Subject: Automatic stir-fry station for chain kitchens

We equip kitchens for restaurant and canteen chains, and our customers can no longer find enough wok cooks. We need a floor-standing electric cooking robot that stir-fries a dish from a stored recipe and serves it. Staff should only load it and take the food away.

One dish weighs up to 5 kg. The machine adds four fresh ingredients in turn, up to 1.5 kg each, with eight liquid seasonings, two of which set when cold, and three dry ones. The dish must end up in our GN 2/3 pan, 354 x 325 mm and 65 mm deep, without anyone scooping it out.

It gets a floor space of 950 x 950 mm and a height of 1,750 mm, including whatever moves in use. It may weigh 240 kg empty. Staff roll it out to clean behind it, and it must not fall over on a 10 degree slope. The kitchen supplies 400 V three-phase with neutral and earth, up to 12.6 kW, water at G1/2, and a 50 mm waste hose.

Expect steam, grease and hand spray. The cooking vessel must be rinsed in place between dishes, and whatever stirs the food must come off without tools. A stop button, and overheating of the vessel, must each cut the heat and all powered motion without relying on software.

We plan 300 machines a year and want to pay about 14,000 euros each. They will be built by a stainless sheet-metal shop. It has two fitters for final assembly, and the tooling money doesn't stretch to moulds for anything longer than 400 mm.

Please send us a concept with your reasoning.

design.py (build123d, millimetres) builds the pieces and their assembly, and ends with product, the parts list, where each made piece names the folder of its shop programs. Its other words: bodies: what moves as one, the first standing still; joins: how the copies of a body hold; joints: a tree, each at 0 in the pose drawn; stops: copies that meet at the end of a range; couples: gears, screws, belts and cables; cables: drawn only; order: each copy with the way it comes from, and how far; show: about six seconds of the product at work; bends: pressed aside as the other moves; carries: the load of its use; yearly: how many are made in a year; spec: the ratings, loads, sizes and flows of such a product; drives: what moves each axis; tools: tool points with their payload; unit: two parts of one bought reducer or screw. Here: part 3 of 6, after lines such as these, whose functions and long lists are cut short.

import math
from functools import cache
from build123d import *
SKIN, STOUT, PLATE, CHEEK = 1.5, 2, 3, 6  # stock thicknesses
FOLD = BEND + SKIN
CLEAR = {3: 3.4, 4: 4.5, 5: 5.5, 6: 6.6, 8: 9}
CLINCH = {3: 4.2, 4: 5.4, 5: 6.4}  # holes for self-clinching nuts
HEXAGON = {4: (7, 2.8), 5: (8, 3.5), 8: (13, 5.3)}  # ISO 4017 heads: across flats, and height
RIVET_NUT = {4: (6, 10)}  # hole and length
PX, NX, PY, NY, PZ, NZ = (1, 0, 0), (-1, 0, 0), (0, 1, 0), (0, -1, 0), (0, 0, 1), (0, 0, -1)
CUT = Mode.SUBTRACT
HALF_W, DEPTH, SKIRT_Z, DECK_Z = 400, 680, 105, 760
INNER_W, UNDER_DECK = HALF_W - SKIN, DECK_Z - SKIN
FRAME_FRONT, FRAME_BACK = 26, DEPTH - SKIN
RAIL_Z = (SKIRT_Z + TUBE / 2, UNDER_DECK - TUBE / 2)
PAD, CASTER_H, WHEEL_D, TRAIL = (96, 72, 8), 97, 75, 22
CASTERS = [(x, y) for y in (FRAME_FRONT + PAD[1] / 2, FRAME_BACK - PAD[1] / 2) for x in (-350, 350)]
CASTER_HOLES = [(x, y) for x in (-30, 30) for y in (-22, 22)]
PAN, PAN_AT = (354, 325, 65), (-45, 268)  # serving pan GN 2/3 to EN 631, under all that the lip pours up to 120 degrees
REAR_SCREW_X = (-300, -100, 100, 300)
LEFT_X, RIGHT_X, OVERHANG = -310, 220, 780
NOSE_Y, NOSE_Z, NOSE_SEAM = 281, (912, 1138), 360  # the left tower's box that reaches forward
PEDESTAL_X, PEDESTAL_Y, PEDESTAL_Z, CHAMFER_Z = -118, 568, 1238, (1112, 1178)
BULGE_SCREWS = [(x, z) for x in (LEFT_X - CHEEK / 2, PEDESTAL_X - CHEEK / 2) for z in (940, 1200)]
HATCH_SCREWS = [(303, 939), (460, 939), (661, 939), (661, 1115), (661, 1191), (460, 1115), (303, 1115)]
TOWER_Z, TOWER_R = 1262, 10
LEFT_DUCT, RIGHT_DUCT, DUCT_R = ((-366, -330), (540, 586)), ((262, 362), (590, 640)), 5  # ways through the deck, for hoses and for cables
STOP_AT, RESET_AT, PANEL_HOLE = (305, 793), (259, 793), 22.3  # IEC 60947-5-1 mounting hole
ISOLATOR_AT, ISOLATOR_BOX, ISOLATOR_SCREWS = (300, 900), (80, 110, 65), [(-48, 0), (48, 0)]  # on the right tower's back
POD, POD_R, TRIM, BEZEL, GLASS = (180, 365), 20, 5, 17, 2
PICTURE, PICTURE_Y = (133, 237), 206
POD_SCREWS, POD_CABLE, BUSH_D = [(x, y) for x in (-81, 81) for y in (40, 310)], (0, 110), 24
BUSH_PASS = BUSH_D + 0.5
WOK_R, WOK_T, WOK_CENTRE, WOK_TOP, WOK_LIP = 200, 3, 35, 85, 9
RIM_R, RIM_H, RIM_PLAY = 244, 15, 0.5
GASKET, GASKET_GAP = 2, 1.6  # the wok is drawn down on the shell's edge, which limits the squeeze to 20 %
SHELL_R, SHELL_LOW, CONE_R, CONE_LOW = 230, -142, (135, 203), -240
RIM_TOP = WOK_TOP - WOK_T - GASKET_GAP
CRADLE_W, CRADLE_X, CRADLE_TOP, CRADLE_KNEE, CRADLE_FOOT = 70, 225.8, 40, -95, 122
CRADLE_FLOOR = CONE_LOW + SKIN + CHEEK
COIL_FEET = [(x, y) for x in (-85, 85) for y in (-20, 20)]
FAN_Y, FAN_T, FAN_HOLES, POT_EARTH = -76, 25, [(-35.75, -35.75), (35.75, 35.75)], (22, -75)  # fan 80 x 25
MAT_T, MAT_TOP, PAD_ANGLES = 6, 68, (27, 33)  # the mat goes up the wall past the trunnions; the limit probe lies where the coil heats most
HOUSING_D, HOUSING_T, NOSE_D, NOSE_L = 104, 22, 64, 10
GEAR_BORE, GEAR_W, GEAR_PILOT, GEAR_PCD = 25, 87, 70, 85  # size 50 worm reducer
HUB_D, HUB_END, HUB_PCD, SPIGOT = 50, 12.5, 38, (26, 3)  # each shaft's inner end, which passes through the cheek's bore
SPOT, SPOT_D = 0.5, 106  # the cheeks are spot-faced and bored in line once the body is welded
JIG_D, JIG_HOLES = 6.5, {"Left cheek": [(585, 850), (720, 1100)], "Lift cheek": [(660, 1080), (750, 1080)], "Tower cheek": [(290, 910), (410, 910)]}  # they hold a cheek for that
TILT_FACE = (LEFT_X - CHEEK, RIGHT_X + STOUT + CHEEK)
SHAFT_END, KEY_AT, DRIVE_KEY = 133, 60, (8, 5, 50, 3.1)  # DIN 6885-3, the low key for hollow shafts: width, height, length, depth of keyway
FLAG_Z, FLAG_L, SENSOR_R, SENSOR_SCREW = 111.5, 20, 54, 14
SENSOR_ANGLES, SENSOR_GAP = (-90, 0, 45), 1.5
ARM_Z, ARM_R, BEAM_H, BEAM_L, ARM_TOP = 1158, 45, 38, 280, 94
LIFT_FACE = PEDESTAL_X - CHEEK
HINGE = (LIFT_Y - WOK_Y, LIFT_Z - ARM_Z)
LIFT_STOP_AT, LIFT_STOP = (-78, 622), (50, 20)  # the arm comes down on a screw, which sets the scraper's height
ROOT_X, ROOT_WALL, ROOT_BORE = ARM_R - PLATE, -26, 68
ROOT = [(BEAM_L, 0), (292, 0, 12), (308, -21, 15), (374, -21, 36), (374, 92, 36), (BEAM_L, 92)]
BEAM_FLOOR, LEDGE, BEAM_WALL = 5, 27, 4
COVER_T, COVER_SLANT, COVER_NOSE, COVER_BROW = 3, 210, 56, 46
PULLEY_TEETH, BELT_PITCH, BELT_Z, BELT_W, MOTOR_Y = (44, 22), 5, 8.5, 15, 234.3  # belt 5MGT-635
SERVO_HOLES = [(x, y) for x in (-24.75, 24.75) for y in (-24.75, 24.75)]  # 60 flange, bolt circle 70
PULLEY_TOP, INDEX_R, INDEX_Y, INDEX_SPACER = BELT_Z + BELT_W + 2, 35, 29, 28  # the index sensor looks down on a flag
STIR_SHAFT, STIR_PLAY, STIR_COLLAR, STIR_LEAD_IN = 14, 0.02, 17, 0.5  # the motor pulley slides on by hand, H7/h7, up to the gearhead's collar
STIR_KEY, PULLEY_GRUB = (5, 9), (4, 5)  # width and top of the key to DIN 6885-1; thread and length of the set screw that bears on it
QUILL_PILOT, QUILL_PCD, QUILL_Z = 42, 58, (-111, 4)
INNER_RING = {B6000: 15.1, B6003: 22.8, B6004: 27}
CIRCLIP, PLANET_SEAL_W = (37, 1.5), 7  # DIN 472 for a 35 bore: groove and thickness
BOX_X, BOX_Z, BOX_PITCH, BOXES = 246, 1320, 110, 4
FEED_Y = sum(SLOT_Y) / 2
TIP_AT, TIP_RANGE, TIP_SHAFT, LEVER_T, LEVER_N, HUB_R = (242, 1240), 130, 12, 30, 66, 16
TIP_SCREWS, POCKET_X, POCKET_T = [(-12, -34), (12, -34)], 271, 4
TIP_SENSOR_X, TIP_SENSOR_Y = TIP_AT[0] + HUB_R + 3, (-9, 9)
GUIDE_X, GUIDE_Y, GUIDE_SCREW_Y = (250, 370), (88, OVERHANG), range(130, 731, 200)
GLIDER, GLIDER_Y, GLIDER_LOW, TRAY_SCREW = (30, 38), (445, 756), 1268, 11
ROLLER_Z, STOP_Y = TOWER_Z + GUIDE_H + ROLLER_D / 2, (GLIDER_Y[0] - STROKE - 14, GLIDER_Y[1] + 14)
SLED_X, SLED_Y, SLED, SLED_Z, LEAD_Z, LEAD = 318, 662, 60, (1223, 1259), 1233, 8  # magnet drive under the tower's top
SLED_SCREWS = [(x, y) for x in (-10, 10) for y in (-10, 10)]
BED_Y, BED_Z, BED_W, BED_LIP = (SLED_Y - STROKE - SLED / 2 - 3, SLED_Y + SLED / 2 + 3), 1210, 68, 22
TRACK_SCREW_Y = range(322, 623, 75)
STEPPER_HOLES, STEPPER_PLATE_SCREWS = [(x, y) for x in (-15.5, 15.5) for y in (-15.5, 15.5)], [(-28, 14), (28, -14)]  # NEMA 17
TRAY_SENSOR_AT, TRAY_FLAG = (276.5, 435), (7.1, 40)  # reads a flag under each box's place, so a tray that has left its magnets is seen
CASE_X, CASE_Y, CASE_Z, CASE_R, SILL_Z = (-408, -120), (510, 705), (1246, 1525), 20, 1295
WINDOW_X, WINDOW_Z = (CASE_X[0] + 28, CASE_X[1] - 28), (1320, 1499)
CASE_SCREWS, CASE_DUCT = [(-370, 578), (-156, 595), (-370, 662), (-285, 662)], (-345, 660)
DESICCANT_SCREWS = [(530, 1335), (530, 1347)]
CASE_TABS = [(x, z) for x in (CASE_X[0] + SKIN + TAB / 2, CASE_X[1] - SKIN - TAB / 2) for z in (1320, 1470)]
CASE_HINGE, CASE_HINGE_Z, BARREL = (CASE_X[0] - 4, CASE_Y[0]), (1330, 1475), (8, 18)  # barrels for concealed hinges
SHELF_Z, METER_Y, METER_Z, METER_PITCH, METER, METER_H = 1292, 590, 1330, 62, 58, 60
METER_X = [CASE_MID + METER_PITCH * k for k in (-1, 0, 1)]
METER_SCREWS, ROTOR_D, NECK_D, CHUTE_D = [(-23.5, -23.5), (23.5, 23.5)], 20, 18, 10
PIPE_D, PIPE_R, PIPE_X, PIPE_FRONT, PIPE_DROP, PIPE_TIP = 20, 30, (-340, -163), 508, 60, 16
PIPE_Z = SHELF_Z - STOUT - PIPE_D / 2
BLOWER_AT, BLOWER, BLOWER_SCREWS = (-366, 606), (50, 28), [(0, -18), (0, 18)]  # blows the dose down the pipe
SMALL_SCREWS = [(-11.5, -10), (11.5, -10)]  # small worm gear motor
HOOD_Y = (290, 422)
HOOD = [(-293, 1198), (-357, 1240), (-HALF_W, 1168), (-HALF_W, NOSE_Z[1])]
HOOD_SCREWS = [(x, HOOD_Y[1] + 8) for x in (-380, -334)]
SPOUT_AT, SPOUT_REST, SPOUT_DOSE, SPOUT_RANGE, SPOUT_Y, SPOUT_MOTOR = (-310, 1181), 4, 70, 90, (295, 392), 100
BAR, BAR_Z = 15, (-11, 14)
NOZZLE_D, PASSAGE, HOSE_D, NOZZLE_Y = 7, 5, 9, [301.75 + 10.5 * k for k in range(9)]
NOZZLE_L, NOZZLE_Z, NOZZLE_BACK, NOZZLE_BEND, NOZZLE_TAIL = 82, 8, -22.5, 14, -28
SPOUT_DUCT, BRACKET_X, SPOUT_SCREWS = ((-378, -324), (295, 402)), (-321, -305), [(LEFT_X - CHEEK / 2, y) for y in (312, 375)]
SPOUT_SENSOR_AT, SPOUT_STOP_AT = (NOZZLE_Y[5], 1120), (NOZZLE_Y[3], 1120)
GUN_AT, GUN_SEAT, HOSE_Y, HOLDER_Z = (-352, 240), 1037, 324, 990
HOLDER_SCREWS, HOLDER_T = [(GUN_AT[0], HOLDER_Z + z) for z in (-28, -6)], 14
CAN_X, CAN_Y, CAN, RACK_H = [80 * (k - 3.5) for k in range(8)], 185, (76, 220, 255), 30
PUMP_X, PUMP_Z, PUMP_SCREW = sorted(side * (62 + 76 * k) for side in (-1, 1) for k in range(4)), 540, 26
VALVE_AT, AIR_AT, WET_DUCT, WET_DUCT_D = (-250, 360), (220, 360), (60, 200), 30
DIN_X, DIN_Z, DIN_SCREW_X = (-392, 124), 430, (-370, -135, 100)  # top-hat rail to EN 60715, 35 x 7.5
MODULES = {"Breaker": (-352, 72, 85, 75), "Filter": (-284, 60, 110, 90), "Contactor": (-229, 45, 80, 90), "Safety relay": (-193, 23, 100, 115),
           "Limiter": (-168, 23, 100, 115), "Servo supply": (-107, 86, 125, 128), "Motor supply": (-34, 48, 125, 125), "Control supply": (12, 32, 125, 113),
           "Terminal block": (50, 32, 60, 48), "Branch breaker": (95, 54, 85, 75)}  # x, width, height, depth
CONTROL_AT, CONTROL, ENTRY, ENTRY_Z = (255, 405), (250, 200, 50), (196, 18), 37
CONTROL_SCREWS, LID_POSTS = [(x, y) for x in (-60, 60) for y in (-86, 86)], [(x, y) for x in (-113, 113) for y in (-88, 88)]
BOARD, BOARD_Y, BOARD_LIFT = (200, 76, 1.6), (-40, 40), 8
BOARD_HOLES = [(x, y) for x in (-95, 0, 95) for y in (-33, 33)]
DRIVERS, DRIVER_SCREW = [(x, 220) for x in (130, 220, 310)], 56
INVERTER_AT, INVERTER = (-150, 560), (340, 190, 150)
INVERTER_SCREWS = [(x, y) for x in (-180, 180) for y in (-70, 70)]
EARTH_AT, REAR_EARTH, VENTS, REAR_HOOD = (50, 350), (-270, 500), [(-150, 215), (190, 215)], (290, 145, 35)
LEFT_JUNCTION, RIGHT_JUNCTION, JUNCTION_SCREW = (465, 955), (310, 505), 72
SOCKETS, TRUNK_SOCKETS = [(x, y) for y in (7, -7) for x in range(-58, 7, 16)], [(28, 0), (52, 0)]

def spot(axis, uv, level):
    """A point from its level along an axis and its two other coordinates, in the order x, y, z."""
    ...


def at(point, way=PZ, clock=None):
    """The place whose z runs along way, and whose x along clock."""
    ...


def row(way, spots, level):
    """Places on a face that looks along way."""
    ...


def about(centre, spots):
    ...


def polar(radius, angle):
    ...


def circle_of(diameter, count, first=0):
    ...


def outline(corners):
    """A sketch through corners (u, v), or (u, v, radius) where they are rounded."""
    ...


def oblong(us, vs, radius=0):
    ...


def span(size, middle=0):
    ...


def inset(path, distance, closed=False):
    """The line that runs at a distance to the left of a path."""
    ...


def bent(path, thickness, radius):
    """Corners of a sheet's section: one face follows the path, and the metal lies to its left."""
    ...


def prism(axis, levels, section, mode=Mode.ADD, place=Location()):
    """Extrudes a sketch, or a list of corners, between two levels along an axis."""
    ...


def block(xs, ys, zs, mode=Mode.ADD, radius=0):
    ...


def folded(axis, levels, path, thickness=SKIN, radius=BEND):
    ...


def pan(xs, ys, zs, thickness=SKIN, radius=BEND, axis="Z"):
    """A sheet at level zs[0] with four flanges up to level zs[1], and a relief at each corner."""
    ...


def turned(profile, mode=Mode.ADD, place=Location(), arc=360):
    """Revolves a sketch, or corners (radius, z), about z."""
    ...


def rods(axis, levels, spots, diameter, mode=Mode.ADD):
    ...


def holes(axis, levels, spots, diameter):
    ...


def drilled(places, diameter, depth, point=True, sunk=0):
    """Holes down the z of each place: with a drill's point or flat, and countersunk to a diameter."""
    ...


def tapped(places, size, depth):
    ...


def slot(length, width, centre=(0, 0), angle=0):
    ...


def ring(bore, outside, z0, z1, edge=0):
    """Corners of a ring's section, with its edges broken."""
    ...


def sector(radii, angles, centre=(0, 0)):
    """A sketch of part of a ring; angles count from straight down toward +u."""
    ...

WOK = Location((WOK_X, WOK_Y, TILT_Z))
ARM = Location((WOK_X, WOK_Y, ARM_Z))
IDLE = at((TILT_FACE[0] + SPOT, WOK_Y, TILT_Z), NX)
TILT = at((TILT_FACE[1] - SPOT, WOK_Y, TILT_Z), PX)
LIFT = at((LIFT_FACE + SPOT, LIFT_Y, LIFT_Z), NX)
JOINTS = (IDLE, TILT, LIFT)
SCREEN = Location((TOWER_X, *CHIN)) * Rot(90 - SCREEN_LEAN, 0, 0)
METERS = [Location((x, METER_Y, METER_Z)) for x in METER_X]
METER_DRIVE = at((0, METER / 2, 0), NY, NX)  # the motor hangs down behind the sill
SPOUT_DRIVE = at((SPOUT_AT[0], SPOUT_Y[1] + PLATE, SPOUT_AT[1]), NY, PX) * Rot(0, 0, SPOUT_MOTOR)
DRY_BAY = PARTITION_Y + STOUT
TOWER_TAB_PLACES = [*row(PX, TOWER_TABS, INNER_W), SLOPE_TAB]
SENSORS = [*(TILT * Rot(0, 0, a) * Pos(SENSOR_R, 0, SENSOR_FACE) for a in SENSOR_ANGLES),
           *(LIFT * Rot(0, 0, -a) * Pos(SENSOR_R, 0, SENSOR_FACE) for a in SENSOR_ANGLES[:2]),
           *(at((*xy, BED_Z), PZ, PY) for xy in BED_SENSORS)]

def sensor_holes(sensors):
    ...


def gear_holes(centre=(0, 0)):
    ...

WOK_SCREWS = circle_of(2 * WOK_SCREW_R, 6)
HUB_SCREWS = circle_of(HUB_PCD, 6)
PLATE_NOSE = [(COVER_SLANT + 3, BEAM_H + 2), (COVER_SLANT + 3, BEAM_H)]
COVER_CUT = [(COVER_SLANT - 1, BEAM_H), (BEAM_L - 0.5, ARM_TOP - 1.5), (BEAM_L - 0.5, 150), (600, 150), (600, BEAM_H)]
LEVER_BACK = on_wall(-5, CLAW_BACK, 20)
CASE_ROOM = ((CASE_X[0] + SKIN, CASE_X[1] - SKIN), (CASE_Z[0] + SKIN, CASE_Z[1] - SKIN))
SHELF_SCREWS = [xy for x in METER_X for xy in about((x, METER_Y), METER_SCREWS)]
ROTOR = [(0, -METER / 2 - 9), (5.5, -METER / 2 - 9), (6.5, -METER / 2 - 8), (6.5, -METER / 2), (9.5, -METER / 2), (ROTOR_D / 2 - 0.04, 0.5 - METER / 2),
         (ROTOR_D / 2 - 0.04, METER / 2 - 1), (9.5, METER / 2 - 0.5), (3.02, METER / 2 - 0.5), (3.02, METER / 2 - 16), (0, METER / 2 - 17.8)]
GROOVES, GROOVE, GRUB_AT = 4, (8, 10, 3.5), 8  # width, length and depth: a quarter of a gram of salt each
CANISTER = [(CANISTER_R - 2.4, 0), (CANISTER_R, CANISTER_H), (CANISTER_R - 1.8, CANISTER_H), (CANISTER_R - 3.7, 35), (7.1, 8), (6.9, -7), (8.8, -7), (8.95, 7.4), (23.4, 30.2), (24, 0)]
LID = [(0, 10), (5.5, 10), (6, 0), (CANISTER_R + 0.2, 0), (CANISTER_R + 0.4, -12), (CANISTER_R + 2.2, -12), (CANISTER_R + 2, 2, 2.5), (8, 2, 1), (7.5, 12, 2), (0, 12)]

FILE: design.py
def make_case_sill():
    (x0, x1), (low, _) = CASE_ROOM
    with BuildPart() as sill:
        prism("Y", (CASE_Y[0], CASE_Y[0] + SKIN), [(x0, SILL_Z), (x0, low, CASE_R), (x1, low, CASE_R), (x1, SILL_Z)])
        prism("Y", (CASE_Y[0], CASE_Y[0] + SKIN), slot(60, PIPE_D + 0.4, (PIPE_X[1], PIPE_Z + 30 - PIPE_D / 2 - 0.2), 90), CUT)
    return sill.part


def make_case_back():
    ys = (CASE_Y[1] - SKIN, CASE_Y[1])
    with BuildPart() as back:
        prism("Y", ys, [(*p, CASE_R) for p in inset(oblong(*CASE_ROOM), 0.5, True)])
        holes("Y", ys, CASE_TABS, CLEAR[4])
    return back.part


def make_case_shelf():
    zs = (SHELF_Z - STOUT, SHELF_Z)
    with BuildPart() as shelf:
        block(CASE_ROOM[0], (CASE_Y[0] + SKIN, METER_Y + 40), zs)
        for x in METER_X:
            block(span(27, x), (METER_Y + METER / 2, CASE_Y[1]), zs, CUT, 3)
        holes("Z", zs, [(x, METER_Y) for x in METER_X], CHUTE_D)
        holes("Z", zs, SHELF_SCREWS, CLINCH[4])
        holes("Z", zs, about(BLOWER_AT, BLOWER_SCREWS), CLEAR[3])
        holes("Z", zs, CASE_SCREWS[:2], 11)  # for the screws and their driver
    return shelf.part


def make_plinth():
    zs = (PEDESTAL_Z, CASE_Z[0])
    with BuildPart() as plinth:
        block((-INNER_W + 2, LIFT_FACE), (PEDESTAL_Y + 2, DEPTH - 2), zs, radius=4)
        holes("Z", zs, CASE_SCREWS, CLEAR[5])
        holes("Z", zs, [CASE_DUCT], BUSH_D)
    return plinth.part


def make_dry_spout():  # each inlet is welded tight to the shelf all round; the bead is left off
    drop = math.radians(PIPE_DROP)
    with BuildPart() as pipe:
        with BuildLine() as path:
            turn = FilletPolyline((PIPE_X[0], METER_Y, PIPE_Z), (PIPE_X[1], METER_Y, PIPE_Z), (PIPE_X[1], PIPE_FRONT, PIPE_Z), radius=PIPE_R)
            elbow = TangentArc(turn @ 1, turn @ 1 + Vector(0, -math.sin(drop), math.cos(drop) - 1) * PIPE_R, tangent=NY)
            Line(elbow @ 1, elbow @ 1 + (elbow % 1) * PIPE_TIP)
        with BuildSketch(Plane(turn @ 0, z_dir=PX)):
            Circle(PIPE_D / 2)
            Circle(PIPE_D / 2 - SKIN, mode=CUT)
        sweep(path=path.wire())
        holes("Z", (PIPE_Z, SHELF_Z), [(x, METER_Y) for x in METER_X], CHUTE_D)
    return pipe.part


def make_window_frame():
    ys = (CASE_Y[0] - PLATE, CASE_Y[0])
    with BuildPart() as frame:
        prism("Y", ys, [(CASE_X[0], SILL_Z + 1, 1), (CASE_X[1], SILL_Z + 1, 1), (CASE_X[1], CASE_Z[1], CASE_R + SKIN), (CASE_X[0], CASE_Z[1], CASE_R + SKIN)])
        prism("Y", ys, oblong(WINDOW_X, WINDOW_Z, 3), CUT)
    return frame.part


def make_window_pane():
    with BuildPart() as pane:
        prism("Y", (CASE_Y[0], CASE_Y[0] + STOUT), [(*p, 6) for p in inset(oblong(WINDOW_X, WINDOW_Z), -12, True)])
    return pane.part


METER_LEVELS = (SHELF_Z - METER_Z, SHELF_Z + METER_H - METER_Z)


@cache
def make_meter_block():
    with BuildPart() as meter:
        block(span(METER), span(METER), METER_LEVELS)
        holes("Y", span(METER), [(0, 0)], ROTOR_D)
        holes("Z", METER_LEVELS, [(0, 0)], CHUTE_D)
        drilled([at((0, 0, METER_LEVELS[1]))], NECK_D, 8)
        holes("Z", METER_LEVELS, METER_SCREWS, CLEAR[4])
        tapped([METER_DRIVE * at((x, y, 0), NZ) for x, y in SMALL_SCREWS], 3, 11)
    return meter.part


@cache
def make_meter_rotor():  # its grooves carry the powder down, a gram a turn
    width, length, depth = GROOVE
    with BuildPart() as rotor:
        turned(ROTOR)
        for k in range(GROOVES):
            prism("X", (ROTOR_D / 2 - depth, ROTOR_D / 2), slot(length, width, (0, 0), 90), CUT, Rot(0, 0, 360 * k / GROOVES))
        holes("X", (0, ROTOR_D), [(0, METER / 2 - GRUB_AT)], 3)
    return rotor.part


@cache
def make_canister():
    with BuildPart() as canister:
        turned(CANISTER)
    return canister.part


@cache
def make_canister_lid():
    with BuildPart() as lid:
        turned(LID)
    return lid.part


# ================================================================ liquid spout
BAR_Y = (SPOUT_Y[0] + 1, SPOUT_Y[1] - 0.5)
BAR_SCREW = at((0, SPOUT_Y[1] + PLATE - GRUB_AT - 2, 0), NZ)


def make_hood():
    with BuildPart() as hood:
        folded("Y", (HOOD_Y[0] + SKIN, HOOD_Y[1] - SKIN), HOOD)
    return hood.part


@cache
def make_hood_end():
    with BuildPart() as end:
        prism("Y", (0, SKIN), [(*HOOD[0], 2), (*HOOD[1], FOLD), (*HOOD[2], FOLD), HOOD[3], (LEFT_X, NOSE_Z[1]), (-303, 1162, 10), (-301, 1184, 5)])
    return end.part


def make_hood_foot():
    zs = (NOSE_Z[1], NOSE_Z[1] + PLATE)
    with BuildPart() as foot:
        block((HOOD_SCREWS[0][0] - 10, HOOD_SCREWS[1][0] + 10), span(16, HOOD_SCREWS[0][1]), zs, radius=2)
        holes("Z", zs, HOOD_SCREWS, CLEAR[4])
    return foot.part


def make_spout_bracket():
    (y0, y1), (x0, x1), low = (SPOUT_Y[0] - PLATE, SPOUT_Y[1] + PLATE), BRACKET_X, NOSE_Z[1]
    knee = low + 16
    with BuildPart() as bracket:
        folded("X", BRACKET_X, [(y0, knee), (y0, low), (y1, low), (y1, knee)], PLATE, PLATE)
        for ys, ear in (((y0, SPOUT_Y[0]), [(8, -18), (8, 8, 6), (-11, 8, 6)]), ((SPOUT_Y[1], y1), [(17, -13, 3), (11, 18, 3), (-11, 12, 5)])):
            prism("Y", ys, [(x0, knee), (x1, knee), *((SPOUT_AT[0] + x, SPOUT_AT[1] + z, *radius) for x, z, *radius in ear)])
            holes("Y", ys, [SPOUT_AT], 8)
        holes("Z", (low, low + PLATE), SPOUT_SCREWS, CLEAR[3])
        drilled([SPOUT_DRIVE * at((x, y, 0), NZ) for x, y in SMALL_SCREWS], 3, PLATE, False)
    return bracket.part


def make_nozzle_bar():  # it only carries the tubes, which are set in food-grade retaining compound
    with BuildPart() as bar:
        block(span(BAR), BAR_Y, BAR_Z)
        holes("X", span(BAR), [(y, NOZZLE_Z) for y in NOZZLE_Y], NOZZLE_D + 0.1)
        drilled([at((0, BAR_Y[0], 0), NY)], 6, 10)
        drilled([at((0, BAR_Y[1], 0), PY)], 6.05, 13)
        drilled([BAR_SCREW * Pos(0, 0, -BAR_Z[0])], 3, -BAR_Z[0], False)
    return bar.part


@cache
def make_nozzle():  # one tube from the hose to the tip
    with BuildPart() as nozzle:
        with BuildLine() as path:
            FilletPolyline((NOZZLE_L, 0, NOZZLE_Z), (NOZZLE_BACK, 0, NOZZLE_Z), (NOZZLE_BACK, 0, NOZZLE_TAIL), radius=NOZZLE_BEND)
        with BuildSketch(Plane((NOZZLE_L, 0, NOZZLE_Z), z_dir=NX)):
            Circle(NOZZLE_D / 2)
            Circle(PASSAGE / 2, mode=CUT)
        sweep(path=path.wire())
    return nozzle.part


# ================================================================ control box
BOARD_POSTS = [(x, y + middle) for middle in BOARD_Y for x, y in BOARD_HOLES]


def make_control_case():
    with BuildPart() as case:
        pan(span(CONTROL[0]), span(CONTROL[1]), (0, CONTROL[2]))
        holes("Z", (0, SKIN), CONTROL_SCREWS, CLEAR[4])
        holes("Z", (0, SKIN), BOARD_POSTS + LID_POSTS, CLINCH[3])
        prism("Y", span(CONTROL[1]), oblong(span(ENTRY[0]), span(ENTRY[1], ENTRY_Z), DUCT_R), CUT)  # cable entries
    return case.part


def make_control_lid():
    with BuildPart() as lid:
        block(span(CONTROL[0]), span(CONTROL[1]), (0, SKIN), radius=3)
        holes("Z", (0, SKIN), LID_POSTS, CLEAR[3])
    return lid.part


def bare_board():
    with BuildPart() as board:
        block(span(BOARD[0]), span(BOARD[1]), (0, BOARD[2]), radius=2)
        holes("Z", (0, BOARD[2]), BOARD_HOLES, 3.2)
    return board.part


def make_control_board():
    return bare_board()


def make_drive_board():
    return bare_board()


# ================================================================ bought parts
@cache
def screw(standard):
    """ISO 4762 cap, ISO 7380 button, ISO 10642 countersunk, ISO 4017 hexagon or ISO 4026 set screw."""
    kind, size = standard.split()
    d, length = (int(n) for n in size[1:].split("x"))
    r, cap, button = d / 2, {3: 2.75, 4: 3.5, 5: 4.25, 6: 5, 8: 6.5}[d], {3: 2.85, 4: 3.8, 5: 4.75, 6: 5.25, 8: 7}[d]
    top, head = {"ISO4762": (d, [(r, 0), (cap, 0), (cap, 0.9 * d), (0.9 * cap, d)]),
                 "ISO7380": (0.55 * d, [(r, 0), (button, 0), (button, 0.08 * d), (0.9 * button, 0.22 * d), (0.42 * button, 0.55 * d)]),
                 "ISO10642": (0, [(r, -0.62 * d), (1.12 * d, 0)]), "ISO4017": (0, [(r, 0)]), "ISO4026": (0, [(r, 0)])}[kind]
    with BuildPart() as part:
        turned([(0, -length), (0.8 * r, -length), (r, 0.1 * d - length), *head, (0, top)])
        if kind == "ISO4017":
            flats, height = HEXAGON[d]
            with BuildPart():
                prism("Z", (0, height), circle_of(flats / math.cos(math.radians(30)), 6))
                turned([(0, 0), (flats, 0), (flats / 2 + 0.2 * d, height - 0.15 * d), (flats / 2, height), (0, height)], Mode.INTERSECT)
        else:
            prism("Z", (top - 0.35 * d, top), circle_of((0.9 if kind == "ISO4762" else 0.6) * d, 6), CUT)
    return part.part


@cache
def sleeve(bore, outside, length, low=0):
    """A washer, bearing ring, seal or standoff; with no bore, a pin or magnet."""
    with BuildPart() as part:
        turned(ring(bore, outside, low, low + length))
    return part.part


@cache
def flanged_sleeve(bore, outside, length, flange, thickness):
    """A flanged bush or clinch nut: the flange stands on z = 0 and the shank goes down."""
    with BuildPart() as part:
        turned([(bore / 2, -length), (outside / 2, -length), (outside / 2, 0), (flange / 2, 0), (flange / 2, thickness), (bore / 2, thickness)])
    return part.part


def outer_ring(bearing):
    return sleeve(INNER_RING[bearing] + 0.1, *bearing[1:])


def inner_ring(bearing):
    return sleeve(bearing[0], INNER_RING[bearing], bearing[2])


@cache
def nut(thread, flats, height):
    with BuildPart() as part:
        prism("Z", (0, height), circle_of(flats / math.cos(math.radians(30)), 6))
        holes("Z", (0, height), [(0, 0)], thread)
    return part.part


@cache
def lock_nut(thread):
    """ISO 10511, with its nylon insert."""
    flats, hexagon, height = {4: (7, 3.2, 5), 5: (8, 4.7, 6.2)}[thread]
    with BuildPart() as part:
        add(nut(thread, flats, hexagon))
        turned(ring(thread, 0.88 * flats, hexagon, height))
    return part.part


def clinch_nut(thread):
    return flanged_sleeve(thread, CLINCH[thread], 0.9, *{3: (6.3, 1.5), 4: (7.9, 2), 5: (8.7, 2)}[thread])


def rivet_nut(thread):  # drawn without the bulge that setting raises behind the wall
    hole, length = RIVET_NUT[thread]
    return sleeve(thread, hole, length, -length)


@cache
def edging(xs, ys, sheet):
    """A grommet strip round an opening in a sheet that lies under z = 0."""
    with BuildPart() as strip:
        for grow, zs, mode in ((2, (0, 1), Mode.ADD), (0, (-sheet, 0), Mode.ADD), (2, (-sheet - 1, -sheet), Mode.ADD), (-1, (-sheet - 1, 1), CUT)):
            block((xs[0] - grow, xs[1] + grow), (ys[0] - grow, ys[1] + grow), zs, mode, DUCT_R + grow)
    return strip.part


def grommet():
    r = WET_DUCT_D / 2
    with BuildPart() as part:
        turned([(r - 2, -STOUT - 2), (r + 3, -STOUT - 2), (r + 3, -STOUT), (r, -STOUT), (r, 0), (r + 3, 0), (r + 3, 2), (r - 2, 2)])
    return part.part


@cache
def blanking_plug():
    with BuildPart() as part:
        turned([(0, -CHEEK), (JIG_D / 2, -CHEEK), (JIG_D / 2, 0), (5, 0), (4.5, 1.5), (0, 1.5)])
    return part.part


@cache
def key(width, height, length, depth):
    """A round-ended parallel key; it stands on z = 0."""
    with BuildPart() as part:
        prism("Z", (0, height), slot(length, width))
    return part.part

def in_keyway(radius, middle, size):
    return at((radius - size[3], 0, middle), PX, PZ)


def spindle_key(diameter, middle, size):
    return in_keyway(diameter / 2, middle, size) * key(*size)


@cache
def ball_lock_pin(d, grip, head):
    """Its collar stands on z = 0; two balls lock behind the work until the button is pressed."""
    r = d / 2 - 0.02
    with BuildPart() as pin:
        turned([(0, -grip - 6), (r - 0.6, -grip - 6), (r, -grip - 5), (r, 0), (r + 2, 0), (r + 2, head), (r + 4, head + 1), (r + 4, head + 3), (2, head + 3), (2, head + 6), (0, head + 6)])
        with Locations(*((side * (r - 0.7), 0, -grip - 1.2) for side in (-1, 1))):
            Sphere(1.25)
    return pin.part


@cache
def circlip():
    with BuildPart() as clip:
        prism("Z", (-CIRCLIP[1], 0), sector((CIRCLIP[0] / 2 - 3.4, CIRCLIP[0] / 2), (15, 345)))
    return clip.part


def serving_pan():
    (x, y, height), wall = PAN, 0.8
    with BuildPart() as dish:
        block(span(x), span(y), (height - wall, height), radius=15)
        block(span(x - 26), span(y - 26), (0, height), radius=30)
        block(span(x - 26 - 2 * wall), span(y - 26 - 2 * wall), (wall, height), CUT, 30 - wall)
    return dish.part


def cover_seal():
    """The bead in the seam between the arm's cover and its side plates and root."""
    with BuildPart() as bead:
        prism("X", span(2 * ARM_R), [COVER_CUT[0], *PLATE_NOSE[::-1], ROOT[-1], COVER_CUT[1]])
        block(span(2 * ROOT_X), (COVER_SLANT - 2, BEAM_L), (BEAM_H, ROOT[-1][1] - COVER_T), CUT)
    return bead.part


@cache
def buffer():
    with BuildPart() as part:
        turned([(0, 0), (0, -3), (4.2, -3), (5, 0)])
    return part.part


@cache
def caster_plate():
    with BuildPart() as plate:
        block(span(80), span(62), (-3, 0), radius=8)
        turned([(0, -3), (0, -22), (9, -22), (9, -18), (6, -18), (6, -9), (24, -9), (27, -3)])
        holes("Z", (-3, 0), CASTER_HOLES, CLEAR[6])
    return plate.part


AXLE = (-TRAIL, WHEEL_D / 2 - CASTER_H)


@cache
def caster_fork():
    with BuildPart() as fork:
        prism("X", span(41), [(22, -12), (-33, -12), (-35, AXLE[1] - 10, 11), (-11, AXLE[1] - 13, 11), (20, -32, 20)])
        block(span(35), span(90), (-90, -17.9), CUT)
        turned([(0, -17.9), (23, -17.9), (25, -15), (25, -9.05), (0, -9.05)])
        holes("Z", (-20, 0), [(0, 0)], 12.1)
        rods("X", span(43), [AXLE], 8)
        for xs in ((20.5, 24), (-24, -20.5)):
            prism("X", xs, about(AXLE, circle_of(14, 6)))
        prism("X", (24, 26), about(AXLE, [(-20, 3), (-4, -8), (4, -8), (20, 3), (20, 7), (-20, 7)]))  # brake rocker
        block((26, 29), span(40, AXLE[0]), (AXLE[1] + 5, AXLE[1] + 7))
    return fork.part


@cache
def caster_wheel():
    with BuildPart() as wheel:
        turned([(4.05, -17.4), (9, -17.4), (9, -11), (25, -11), (26, -15), (WHEEL_D / 2, -15, 8), (WHEEL_D / 2, 15, 8), (26, 15), (25, 11), (9, 11), (9, 17.4), (4.05, 17.4)])
    return wheel.part


@cache
def worm_reducer():
    """Size 50 worm reducer about its hollow output, with the planetary pre-stage under the worm."""
    half = GEAR_W / 2
    with BuildPart() as case:
        prism("Z", span(GEAR_W), [(-60, -60, 18), (84, -60, 8), (84, 60, 8), (-60, 60, 18)])
        for z in (-half, half - 5):
            for y in range(-45, 46, 15):
                block((58, 78), span(8, y), (z, z + 5), CUT)
        rods("Z", span(GEAR_W + 5), [(0, 0)], GEAR_PILOT)
        holes("Z", span(GEAR_W + 5), [(0, 0)], 40.1)
        holes("Z", span(26), [(0, 0)], 84)
        rods("Y", (-104, -60), [(50, 0)], 58)
        prism("Y", (-112, -104), oblong(span(60, 50), span(60), 6))
        drilled(row(PZ, gear_holes(), half) + row(NZ, gear_holes(), -half), 8, 16, False)
    return case.part


@cache
def worm_wheel():
    with BuildPart() as wheel:
        rods("Z", span(GEAR_W + 5), [(0, 0)], 40)
        rods("Z", span(25.8), [(0, 0)], 82)
        holes("Z", span(GEAR_W + 5), [(0, 0)], GEAR_BORE)
        block((0, GEAR_BORE / 2 + 3.3), span(DRIVE_KEY[0] + 0.02), span(GEAR_W + 5), CUT)
    return wheel.part


@cache
def braked_servo():
    with BuildPart() as servo:
        prism("Y", (-206, -112), oblong(span(60, 50), span(60), 9))
        rods("Y", (-228, -206), [(50, 0)], 54)
        block((6, 20), (-200, -176), span(20))
    return servo.part


def stir_servo():
    with BuildPart() as servo:
        block(span(60), span(60), (0, 60), radius=4)
        rods("Z", (-2.5, 0), [(0, 0)], 50)
        rods("Y", (-74, -30), [(0, 30)], 58)
        prism("Y", (-184, -74), oblong(span(60), (0, 60), 8))
        block((30, 39.5), (-96, -78), (8, 26))
        holes("Z", (-2.5, 30), [(0, 0)], STIR_COLLAR + 0.1)
        holes("Z", (10, 20.1), [(0, 0)], 30)
        drilled(row(NZ, SERVO_HOLES, 0), 5, 9, False)
    return servo.part


def stir_output():
    r, end, shoulder = (STIR_SHAFT - STIR_PLAY) / 2, -23, PULLEY_TOP - LEDGE - PLATE
    with BuildPart() as shaft:
        turned([(0, end), (r - STIR_LEAD_IN, end), (r, end + STIR_LEAD_IN), (r, shoulder), (0, shoulder)])
        rods("Z", (shoulder, 29), [(0, 0)], STIR_COLLAR)
        rods("Z", (10.05, 20.05), [(0, 0)], 29)
        block((0, STIR_KEY[1]), span(STIR_KEY[0]), (-22, -5))
    return shaft.part


def pulley_radius(teeth):
    return teeth * BELT_PITCH / (2 * math.pi) - 0.57


def pulley(teeth, bore, hub=0):
    r, (z0, z1) = pulley_radius(teeth), (BELT_Z - 0.5, BELT_Z + BELT_W + 0.5)
    with BuildPart() as wheel:
        rods("Z", (z0, z1), [(0, 0)], 2 * r)
        holes("Z", (z0, z1), circle_of(2 * r - 1, teeth), 3)
        for zs in ((z0 - 1.5, z0), (z1, z1 + 1.5)):
            rods("Z", zs, [(0, 0)], 2 * r + 6)
        if hub:
            rods("Z", (QUILL_Z[1], z0), [(0, 0)], hub)
        holes("Z", (0, z1 + 2), [(0, 0)], bore)
        block((0, bore / 2 + 2.2), span(5.02), (0, z1 + 2), CUT)
    return wheel.part


PULLEY_HOLE = at((pulley_radius(PULLEY_TEETH[1]), 0, BELT_Z + BELT_W / 2), PX)  # tapped in the tooth gap over the keyway
PULLEY_WALL = pulley_radius(PULLEY_TEETH[1]) - STIR_KEY[1]


def motor_pulley():
    with BuildPart() as wheel:
        add(pulley(PULLEY_TEETH[1], STIR_SHAFT))
        drilled([at((0, 0, PULLEY_TOP))], STIR_SHAFT, BELT_W, False, STIR_SHAFT + 2 * STIR_LEAD_IN)
        drilled([PULLEY_HOLE], PULLEY_GRUB[0], PULLEY_WALL, False)
    return wheel.part


def belt():
    with BuildPart() as loop:
        for back, mode in ((1.9, Mode.ADD), (0, CUT)):
            big, small = (pulley_radius(teeth) + back for teeth in PULLEY_TEETH)
            lean = math.degrees(math.asin((big - small) / MOTOR_Y))
            with BuildSketch(mode=Mode.PRIVATE) as run:
                Circle(big)
                with Locations((0, MOTOR_Y)):
                    Circle(small)
                Polygon(polar(big, lean), *about((0, MOTOR_Y), [polar(small, lean), polar(small, 180 - lean)]), polar(big, 180 - lean), align=None)
            prism("Z", (BELT_Z, BELT_Z + BELT_W), run.sketch, mode)
    return loop.part


def tip_motor():
    with BuildPart() as motor:
        prism("Z", (-36, 0), [(-19.5, -42, 3), (19.5, -42, 3), (19.5, 19.5, 19), (-19.5, 19.5, 19)])
        rods("Y", (-118, -42), [(0, -18)], 32)
        holes("Z", (-30, 0), [(0, 0)], TIP_SHAFT + 0.1)
        holes("Z", (-24.1, -12), [(0, 0)], 30)
        holes("Z", (-36, 0), TIP_SCREWS, CLEAR[4])
    return motor.part


def tip_output():
    with BuildPart() as shaft:
        rods("Z", (-29, 62), [(0, 0)], TIP_SHAFT)
        rods("Z", (-24.05, -12.05), [(0, 0)], 29)
        block((TIP_SHAFT / 2 - 1, TIP_SHAFT), span(TIP_SHAFT), (22, 36), CUT)
    return shaft.part


@cache
def small_motor():
    with BuildPart() as motor:
        block(span(32), (-15, 31), (-22, 0), radius=2)
        rods("Y", (31, 74), [(0, -12.5)], 24.4)
        holes("Z", (-19, 0), [(0, 0)], 6.1)
        holes("Z", (-15.1, -7), [(0, 0)], 16)
        holes("Z", (-22, 0), SMALL_SCREWS, CLEAR[3])
    return motor.part


@cache
def small_output():
    with BuildPart() as shaft:
        rods("Z", (-18, 15), [(0, 0)], 6)
        rods("Z", (-15.05, -7.05), [(0, 0)], 15)
        block((2.5, 4), span(6), (4, 15), CUT)
    return shaft.part


def stepper():
    with BuildPart() as motor:
        block(span(42), span(42), (-62, 0), radius=4)
        rods("Z", (0, 2), [(0, 0)], 22)
        holes("Z", (-36, 2), [(0, 0)], 8.1)
        holes("Z", (-32.1, -8), [(0, 0)], 26)
        drilled(row(PZ, STEPPER_HOLES, 0), 3, 4.5, False)
    return motor.part


def lead_screw():
    reach = BED_Y[1] - BED_Y[0] + 2 * PLATE
    with BuildPart() as rotor:
        turned([(0, -35), (4, -35), (4, -32.05), (12.5, -32.05), (12.5, -8.05), (4, -8.05), (4, reach - 4), (2.98, reach - 4), (2.98, reach + 5), (0, reach + 5)])
    return rotor.part


TRACK = [(6, 0), (6, 4), (5, 5), (6, 6), (6, 8), (-6, 8), (-6, 6), (-5, 5), (-6, 4), (-6, 0)]


def track():
    spots = [(0, y) for y in TRACK_SCREW_Y]
    with BuildPart() as rail:
        prism("Y", (BED_Y[0] + 5, BED_Y[1] - 5), TRACK)
        holes("Z", (0, 8), spots, CLEAR[3])
        holes("Z", (3.5, 8), spots, 6)
    return rail.part


def track_carriage():
    with BuildPart() as carriage:
        block(span(27), span(45), (3, 13))
        prism("Y", span(45), inset(TRACK, -0.03, True), CUT)
        holes("Z", (8.5, 13), SLED_SCREWS, 3)
    return carriage.part


@cache
def sensor():
    with BuildPart() as body:
        block((-8, 20), span(16), (0, 7), radius=1.5)
        holes("Z", (0, 7), [(SENSOR_SCREW, 0)], CLEAR[3])
    return body.part


COIL_ANGLES, COIL_R = (9, 56), (220, 228, 232, 238)


def coil_former():
    with BuildPart() as former:
        rods("Z", (CRADLE_FLOOR, -120), COIL_FEET, 16)
        turned(sector((100, COIL_R[2] - 1), (0, 90), (0, WOK_CENTRE)), CUT)
        turned(sector(COIL_R[1:3], (COIL_ANGLES[0] - 1, COIL_ANGLES[1] + 2), (0, WOK_CENTRE)))
        drilled(row(NZ, COIL_FEET, CRADLE_FLOOR), 6, 16, False)
    return former.part


def coil_winding():
    with BuildSketch() as section:
        add(sector((COIL_R[0] + 3, COIL_R[1]), COIL_ANGLES, (0, WOK_CENTRE)))
        with Locations(*about((0, WOK_CENTRE), [polar(COIL_R[0] + 3.5, COIL_ANGLES[0] + 1.2 + 2.23 * k - 90) for k in range(21)])):
            Circle(3.5)
    with BuildPart() as winding:
        turned(section.sketch)
    return winding.part


@cache
def coil_ferrite():
    with BuildPart() as bar:
        prism("Y", span(14), sector((COIL_R[2], COIL_R[3]), (14, 54), (0, WOK_CENTRE)))
    return bar.part


def insulation():
    wall, centre = WOK_R + WOK_T, (0, WOK_CENTRE)
    with BuildSketch() as section:
        add(sector((wall, COIL_R[0]), (5, 58), centre))
        add(sector((wall, wall + MAT_T), (58, 90), centre))
        add(outline(ring(2 * wall, 2 * (wall + MAT_T), WOK_CENTRE, MAT_TOP)))
    with BuildPart() as mat:
        turned(section.sketch)
        prism("Y", span(16), sector((WOK_R, wall + 3.5), (PAD_ANGLES[0] - 1, PAD_ANGLES[1] + 1), centre), CUT)
        prism("Y", span(4), sector((WOK_R, wall + 3.5), (PAD_ANGLES[1], 80), centre), CUT)
        holes("X", (WOK_R - 10, COIL_R[0]), [(0, -5)], 10)
    return mat.part


def limit_probe():
    with BuildPart() as pad:
        turned(sector((WOK_R + WOK_T, WOK_R + WOK_T + 3), PAD_ANGLES, (0, WOK_CENTRE)), place=Rot(0, 0, -3), arc=6)
    return pad.part


def rim_gasket():  # drawn at its free thickness
    with BuildPart() as strip:
        turned(ring(2 * (SHELL_R + RIM_PLAY), 2 * (RIM_R + RIM_PLAY), RIM_TOP, RIM_TOP + GASKET))
        holes("Z", (RIM_TOP, RIM_TOP + GASKET), WOK_SCREWS, CLEAR[4])
    return strip.part


def blower():
    """It hangs under z = 0, draws from below, and blows along +x into the dry spout."""
    outlet, bore = [(METER_Y - BLOWER_AT[1], -PIPE_D / 2)], PIPE_D - 2 * SKIN
    with BuildPart() as case:
        turned([(0, -BLOWER[1]), (BLOWER[0] / 2, -BLOWER[1], 4), (BLOWER[0] / 2, 0), (0, 0)])
        rods("X", (0, PIPE_X[0] + 6 - BLOWER_AT[0]), outlet, bore - 0.1)
        holes("X", (12, BLOWER[0]), outlet, bore - 3)
        holes("Z", (-BLOWER[1], 10 - BLOWER[1]), [(0, 0)], 18)
        drilled(row(PZ, BLOWER_SCREWS, 0), 3, 7, False)
    return case.part


def thermistor():
    top = WOK_CENTRE - WOK_R - WOK_T - CRADLE_FLOOR
    with BuildPart() as probe:
        turned([(0, -5.5), (3, -5.5), (3, 0), (14, 0), (14, 30), (9, 30), (9, top - 8), (13, top - 8), (13, top), (0, top)])
    return probe.part


def axial_fan(size, screw_holes):
    with BuildPart() as fan:
        block(span(size), span(size), (0, FAN_T), radius=4)
        turned(ring(0.44 * size, 0.95 * size, 3, FAN_T), CUT)
        for a in range(0, 360, 60):
            prism("X", (0.2 * size, 0.48 * size), [(-5, 4), (-3.5, 4), (5, 23), (3.5, 23)], place=Rot(0, 0, a))
        holes("Z", (0, 3), circle_of(0.69 * size, 8), 0.23 * size)
        holes("Z", (0, FAN_T), screw_holes, CLEAR[4])
    return fan.part


@cache
def earth_lug():
    with BuildPart() as lug:
        prism("Z", (0, 0.8), slot(14, 8.5, (0, 2.75), 90))
        prism("Y", (7, 16), oblong(span(6), (0, 6), 2.5))
        holes("Z", (0, 0.8), [(0, 0)], 4.3)
    return lug.part


def touch_glass():
    with BuildPart() as glass:
        prism("Z", (0, GLASS), oblong(span(POD[0] - 3), (1.5, POD[1] - 1.5), POD_R - 1.5))
        block(span(PICTURE[0]), span(PICTURE[1], PICTURE_Y), (0, GLASS), CUT)
    return glass.part


def display():
    with BuildPart() as panel:
        block(span(PICTURE[0]), span(PICTURE[1], PICTURE_Y), (0, GLASS))
        block(span(143), span(258, PICTURE_Y), (-9, 0), radius=3)
    return panel.part


def stop_body():
    with BuildPart() as body:
        turned([(0, -46), (10, -46), (10, -14), (11, -14), (11, 0), (20, 0), (20, 9), (17, 13), (8, 13), (8, 3), (0, 3)])
    return body.part


def stop_knob():
    with BuildPart() as knob:
        turned([(0, 7), (7.98, 7), (7.98, 18), (19, 18), (19, 31, 4), (0, 34)])
    return knob.part


def reset_button():
    with BuildPart() as button:
        turned([(0, -36), (10, -36), (10, -14), (11, -14), (11, 0), (14, 0), (14, 5, 1.5), (11, 5), (11, 4), (10.5, 4), (10.5, 5), (0, 5)])
    return button.part


ISOLATOR_INLET = at((0, ISOLATOR_BOX[1] / 2, 35), PY)


def isolator():
    depth = ISOLATOR_BOX[2]
    with BuildPart() as box:
        footed(ISOLATOR_BOX, ISOLATOR_SCREWS)
        rods("Z", (depth, depth + 8), [(0, 0)], 56)
        prism("Z", (depth + 8, depth + 24), slot(52, 12, angle=90))
        holes("Z", (0, 14), [(0, 0)], BUSH_PASS)
        drilled([ISOLATOR_INLET], 25, 14, False)
    return box.part


def speaker():
    with BuildPart() as body:
        block(span(120), span(60), (-4, 0), radius=6)
        block(span(108), span(50), (-2, 0), CUT, 5)
        rods("Z", (-22, -4), [(0, 0)], 42)
    return body.part


def gland(thread, bore):
    """A cable gland or bulkhead fitting; its thread points down."""
    with BuildPart() as body:
        turned([(bore / 2, -12), (thread / 2, -12), (thread / 2, 0), (thread / 2 + 3, 0), (thread / 2 + 3, 5), (thread / 2, 5), (thread / 2, 14, 2), (bore / 2, 14)])
    return body.part


HOSE_TOP, HOSE_R, HOSE_COIL, HOSE_TUBE = 948, (HOSE_Y - GUN_AT[1]) / 2, 16.5, 4.5
HOSE_TURN = NOSE_Z[0] - 22


def rinse_gun():
    with BuildPart() as gun:
        turned([(0, HOSE_TOP), (11, HOSE_TOP), (11, 992), (13, 994), (13, 1000), (11.5, 1001), (11.5, 1004), (13, 1005), (13, GUN_SEAT), (16, GUN_SEAT), (16, 1045), (14.5, 1050), (15.5, 1140), (14, 1162, 10), (0, 1162)])
        turned([(0, 0), (11, 0), (12, 26), (14, 34), (14, 42, 2), (0, 42)], place=at((0, 0, 1148), (-0.45, 0.62, 0.64)))
        prism("X", span(12), [(-13, 1150), (-24, 1140, 6), (-27, 1060, 1), (-23, 1060, 1), (-19, 1132, 4), (-13, 1136)])
        holes("Z", (HOSE_TOP, HOSE_TOP + 8), [(0, 0)], 2 * HOSE_TUBE)
    return gun.part


def gun_holder():
    back = NOSE_Y - GUN_AT[1]
    with BuildPart() as holder:
        prism("Y", (back - HOLDER_T, back), slot(84, 44, (0, HOLDER_Z), 90))
        fillet(holder.faces().sort_by(Axis.Y)[0].edges(), 7)
        prism("X", span(14), [(back - 12, HOLDER_Z + 5), (back - 12, HOLDER_Z + 28), (14, GUN_SEAT), (14, GUN_SEAT - 26)])
        rods("Z", (GUN_SEAT - 28, GUN_SEAT), [(0, 0)], 34)
        holes("Z", (GUN_SEAT - 28, GUN_SEAT), [(0, 0)], 26.2)
        block(span(16), (-20, 0), (GUN_SEAT - 28, GUN_SEAT), CUT)
        holes("Y", (back - HOLDER_T, back), [(0, z) for _, z in HOLDER_SCREWS], CLEAR[4])
    return holder.part


def coiled_hose():
    """A hose wound round a line that hangs from the gun and loops up to the bulkhead."""
    drop, loop, turns, steps = HOSE_TOP - 8 - HOSE_TURN, math.radians(168) * HOSE_R, 11, 10
    points = []
    for k in range(turns * steps + 1):
        s, a = (drop + loop) * k / (turns * steps), 2 * math.pi * k / steps
        bend, r = max(s - drop, 0) / HOSE_R, HOSE_COIL * min(1, 0.3 + k / 8, 0.3 + (turns * steps - k) / 8)
        out = HOSE_R + r * math.cos(a)
        points.append((r * math.sin(a), HOSE_R - out * math.cos(bend), HOSE_TURN + max(drop - s, 0) - out * math.sin(bend)))
    with BuildPart() as hose:
        with BuildLine() as path:
            Spline(*points)
        with BuildSketch(Plane(path.line @ 0, z_dir=path.line % 0)):
            Circle(HOSE_TUBE)
        sweep(path=path.line, is_frenet=True)
        for y, zs in ((0, (HOSE_TOP - 14, HOSE_TOP)), (2 * HOSE_R, (HOSE_TURN - 16, NOSE_Z[0] - 14))):
            rods("Z", zs, [(0, y)], 22)
        rods("Z", (HOSE_TOP, HOSE_TOP + 8), [(0, 0)], 2 * HOSE_TUBE)
        rods("Z", (NOSE_Z[0] - 14, NOSE_Z[0] - 6), [(0, 2 * HOSE_R)], 2 * HOSE_TUBE)
    return hose.part


@cache
def hinge_post():
    with BuildPart() as post:
        turned([(0, -BARREL[1]), (BARREL[0] / 2, -BARREL[1], 2), (BARREL[0] / 2, 0), (2.45, 0), (2.45, 12), (0, 12)])
    return post.part


@cache
def hinge_cap():
    with BuildPart() as cap:
        turned([(2.5, 0), (BARREL[0] / 2, 0), (BARREL[0] / 2, BARREL[1], 2), (0, BARREL[1]), (0, 13), (2.5, 13)])
    return cap.part


def block_magnet():
    with BuildPart() as magnet:
        block((-10, 0), (0, 10), span(20))
    return magnet.part


DESICCANT_HOLES = row(NX, DESICCANT_SCREWS, CASE_ROOM[0][0])


def desiccant_holder():  # keeps the seasonings dry
    (y, low), (_, high) = DESICCANT_SCREWS
    with BuildPart() as holder:
        block((CASE_ROOM[0][0], CASE_ROOM[0][0] + 16), span(30, y), span(60, (low + high) / 2))
        drilled(DESICCANT_HOLES, 3, 8, False)
    return holder.part


@cache
def can():
    with BuildPart() as body:
        block(span(CAN[0]), span(CAN[1]), (0, CAN[2]), radius=10)
        block(span(CAN[0] - 3), span(CAN[1] - 3), (1.5, CAN[2] - 1.5), CUT, 8.5)
        rods("Z", (CAN[2], CAN[2] + 22), [(0, 70)], 46)
        holes("Z", (CAN[2] - 2, CAN[2] + 22), [(0, 70)], HOSE_D + 0.5)
        prism("X", span(16), bent([(25, CAN[2]), (25, CAN[2] + 34), (-85, CAN[2] + 34), (-85, CAN[2])], 9, 8))
    return body.part


@cache
def pump():
    with BuildPart() as body:
        prism("Z", (0, 3), slot(62, 34))
        turned([(0, -52), (14, -52), (14, 3), (21, 3), (21, 26, 4), (0, 26)])
        rods("Y", span(64), [(0, 15)], NOZZLE_D)
        holes("Z", (0, 3), [(-PUMP_SCREW, 0), (PUMP_SCREW, 0)], CLEAR[4])
    return body.part


def footed(size, spots, thickness=2):
    """A case on a foot plate with holes for M4."""
    block(span(2 * max(x for x, _ in spots) + 14), span(max(2 * max(y for _, y in spots) + 14, 30)), (0, thickness), radius=3)
    block(span(size[0]), span(size[1]), (thickness, size[2]), radius=4)
    holes("Z", (0, thickness), spots, CLEAR[4])


def water_valve():
    with BuildPart() as valve:
        footed((96, 34, 40), [(-60, 0), (60, 0)])
        rods("Z", (-22, 0), [(0, 0)], 21)  # G1/2 inlet
        rods("Z", (40, 84), [(22, 0)], 32)
        rods("Z", (40, 54), [(-36, 0), (-16, 0)], 10)
    return valve.part


def air_pump():
    with BuildPart() as body:
        footed((90, 50, 56), [(-55, 0), (55, 0)])
        rods("Z", (56, 68), [(0, 0)], 7)
    return body.part


def inverter():
    with BuildPart() as case:
        footed(INVERTER, INVERTER_SCREWS)
        for x in range(-150, 151, 15):
            block(span(7, x), span(INVERTER[1] - 50), (INVERTER[2] - 12, INVERTER[2]), CUT)
        rods("Y", (0, INVERTER[1] / 2 + 21), [(-70, 78), (70, 78)], 124)
        holes("Y", (INVERTER[1] / 2, INVERTER[1] / 2 + 21), [(-70, 78), (70, 78)], 118)
    return case.part


@cache
def servo_driver():
    with BuildPart() as case:
        footed((96, 76, 36), [(-DRIVER_SCREW, 0), (DRIVER_SCREW, 0)])
        block(span(70), span(12, 26), (36, 46))
    return case.part


@cache
def junction():
    with BuildPart() as case:
        block(span(2 * JUNCTION_SCREW + 10), span(30), (0, 2), radius=4)
        block(span(2 * JUNCTION_SCREW - 12), span(30), (2, 14), radius=2)
        rods("Z", (14, 19), SOCKETS, 9)
        rods("Z", (14, 19), TRUNK_SOCKETS, 18)
        holes("Z", (0, 2), [(-JUNCTION_SCREW, 0), (JUNCTION_SCREW, 0)], CLEAR[3])
    return case.part


def din_rail():
    with BuildPart() as rail:
        folded("X", DIN_X, [(6.5, 17.5), (6.5, 13.5), (0, 13.5), (0, -13.5), (6.5, -13.5), (6.5, -17.5)], 1, 0.5)
        holes("Y", (0, 1), [(x, 0) for x in DIN_SCREW_X], CLEAR[4])
    return rail.part


def din_module(name):
    _, width, height, depth = MODULES[name]
    with BuildPart() as module:
        prism("X", span(width), [(4, -height / 2), (depth - 16, -height / 2), (depth - 16, -22), (depth, -22), (depth, 22), (depth - 16, 22), (depth - 16, height / 2), (4, height / 2)])
        block(span(width), (4, 7.5), span(30), CUT)
        block(span(width), (6.45, 7.5), span(35.1), CUT)
    return module.part


# ================================================================ fasteners: the standard, and the place of each
TRUNNION_FACES = [WOK * at((side * (CRADLE_X - CHEEK), 0, 0), (-side, 0, 0)) for side in (-1, 1)]
COLLARS = [joint * Pos(0, 0, -HUB_END) for joint in JOINTS]
CASE_TAB_PLACES = row(PY, CASE_TABS, CASE_Y[1] - SKIN)
JUNCTIONS = [at((TILT_FACE[0], *LEFT_JUNCTION), NX), at((*RIGHT_JUNCTION, DECK_Z), PZ, PY)]
METER_DRIVES = [place * METER_DRIVE for place in METERS]
ROTORS = [place * at((0, 0, 0), PY, PZ) for place in METERS]
STEPPER = at((SLED_X, BED_Y[1] + 2 * PLATE, LEAD_Z), NY, PX)
BUTTONS = row(NY, (STOP_AT, RESET_AT), 0)
SENSOR_WASHER = sensor_holes(SENSORS)[2] * Pos(0, 0, 7)  # keeps that screw's tip off the reducer
EARTHS = [at(spot("Y", EARTH_AT, DRY_BAY), PY, NX), WOK * at((CHEEK - CRADLE_X, *POT_EARTH), PX), at(spot("Y", REAR_EARTH, FRAME_BACK), NY)]  # body, wok, rear panel
ROLLERS = [at((x, y, ROLLER_Z), way) for x, way in zip(GUIDE_X, (NX, PX)) for y in GLIDER_Y]
TIP_SENSORS = row(PX, [(FEED_Y + y, TIP_AT[1]) for y in TIP_SENSOR_Y], TIP_SENSOR_X)
BLOWER_PLACE = Location((*BLOWER_AT, SHELF_Z - STOUT))
LEVER_HOME = TIP_AT[0] + LEVER_BACK[0]
SPOUT_HOME = SPOUT_AT[0] + (NOZZLE_Z - NOZZLE_D / 2) / math.cos(math.radians(SPOUT_REST)) + (SPOUT_AT[1] - SPOUT_STOP_AT[1] - HEXAGON[5][0] / 2) * math.tan(math.radians(SPOUT_REST))
PARK_SENSORS = [at((SPOUT_HOME - SENSOR_GAP, *SPOUT_SENSOR_AT), NX), at((*TRAY_SENSOR_AT, BOX_Z - TRAY_FLAG[1] - SENSOR_GAP), NZ)]  # spout, tray
SENSOR_NUTS = [*(place for y in TIP_SENSOR_Y for place in (at((POCKET_X - POCKET_T, FEED_Y + y, TIP_AT[1]), NX), at((POCKET_X, FEED_Y + y, TIP_AT[1]), PX))),
               at((LEFT_X, *SPOUT_SENSOR_AT), PX), at((LEFT_X - CHEEK, *SPOUT_SENSOR_AT), NX), at((*TRAY_SENSOR_AT, TOWER_Z)), at((*TRAY_SENSOR_AT, TOWER_Z - STOUT), NZ)]


def on(place, places):
    return [place * other for other in places]


def on_each(places, others):
    return [place * other for place in places for other in others]


SCREWS = {  # screws in casters, pot, arm and feeder, and all set screws, go in with food-grade threadlocker; the blade's are only tightened
    "Caster screw": ("ISO4762 M6x10", row(NZ, [xy for centre in CASTERS for xy in about(centre, CASTER_HOLES)], CASTER_H - 3)),
    "Rear screw": ("ISO7380 M4x10", row(PY, [(x, z) for x in REAR_SCREW_X for z in RAIL_Z], DEPTH)),
    "Hatch screw": ("ISO7380 M3x5", row(NX, HATCH_SCREWS, -HALF_W)),
    "Lift cover screw": ("ISO7380 M3x8", row(PY, BULGE_SCREWS, OVERHANG)),
    "Tower screw": ("ISO7380 M4x6", on_each(TOWER_TAB_PLACES, [Pos(0, 0, SKIN)])),
    "Screen screw": ("ISO7380 M4x20", on(SCREEN, row(NZ, POD_SCREWS, -SKIN))),
    "Housing screw": ("ISO10642 M8x40", on_each((TILT, LIFT), row(NZ, gear_holes(), SPOT - CHEEK))),
    "Idle housing screw": ("ISO4762 M8x30", on(IDLE, row(PZ, gear_holes(), HOUSING_T))),
    "Trunnion screw": ("ISO7380 M6x30", on_each(TRUNNION_FACES, row(PZ, HUB_SCREWS, 0))),
    "Lift shaft screw": ("ISO4762 M6x30", on(ARM, row(PX, about(HINGE, HUB_SCREWS), ROOT_WALL))),
    "Lift stop screw": ("ISO4017 M8x20", [at((*LIFT_STOP_AT, ARM_Z - HEXAGON[8][1]))]),
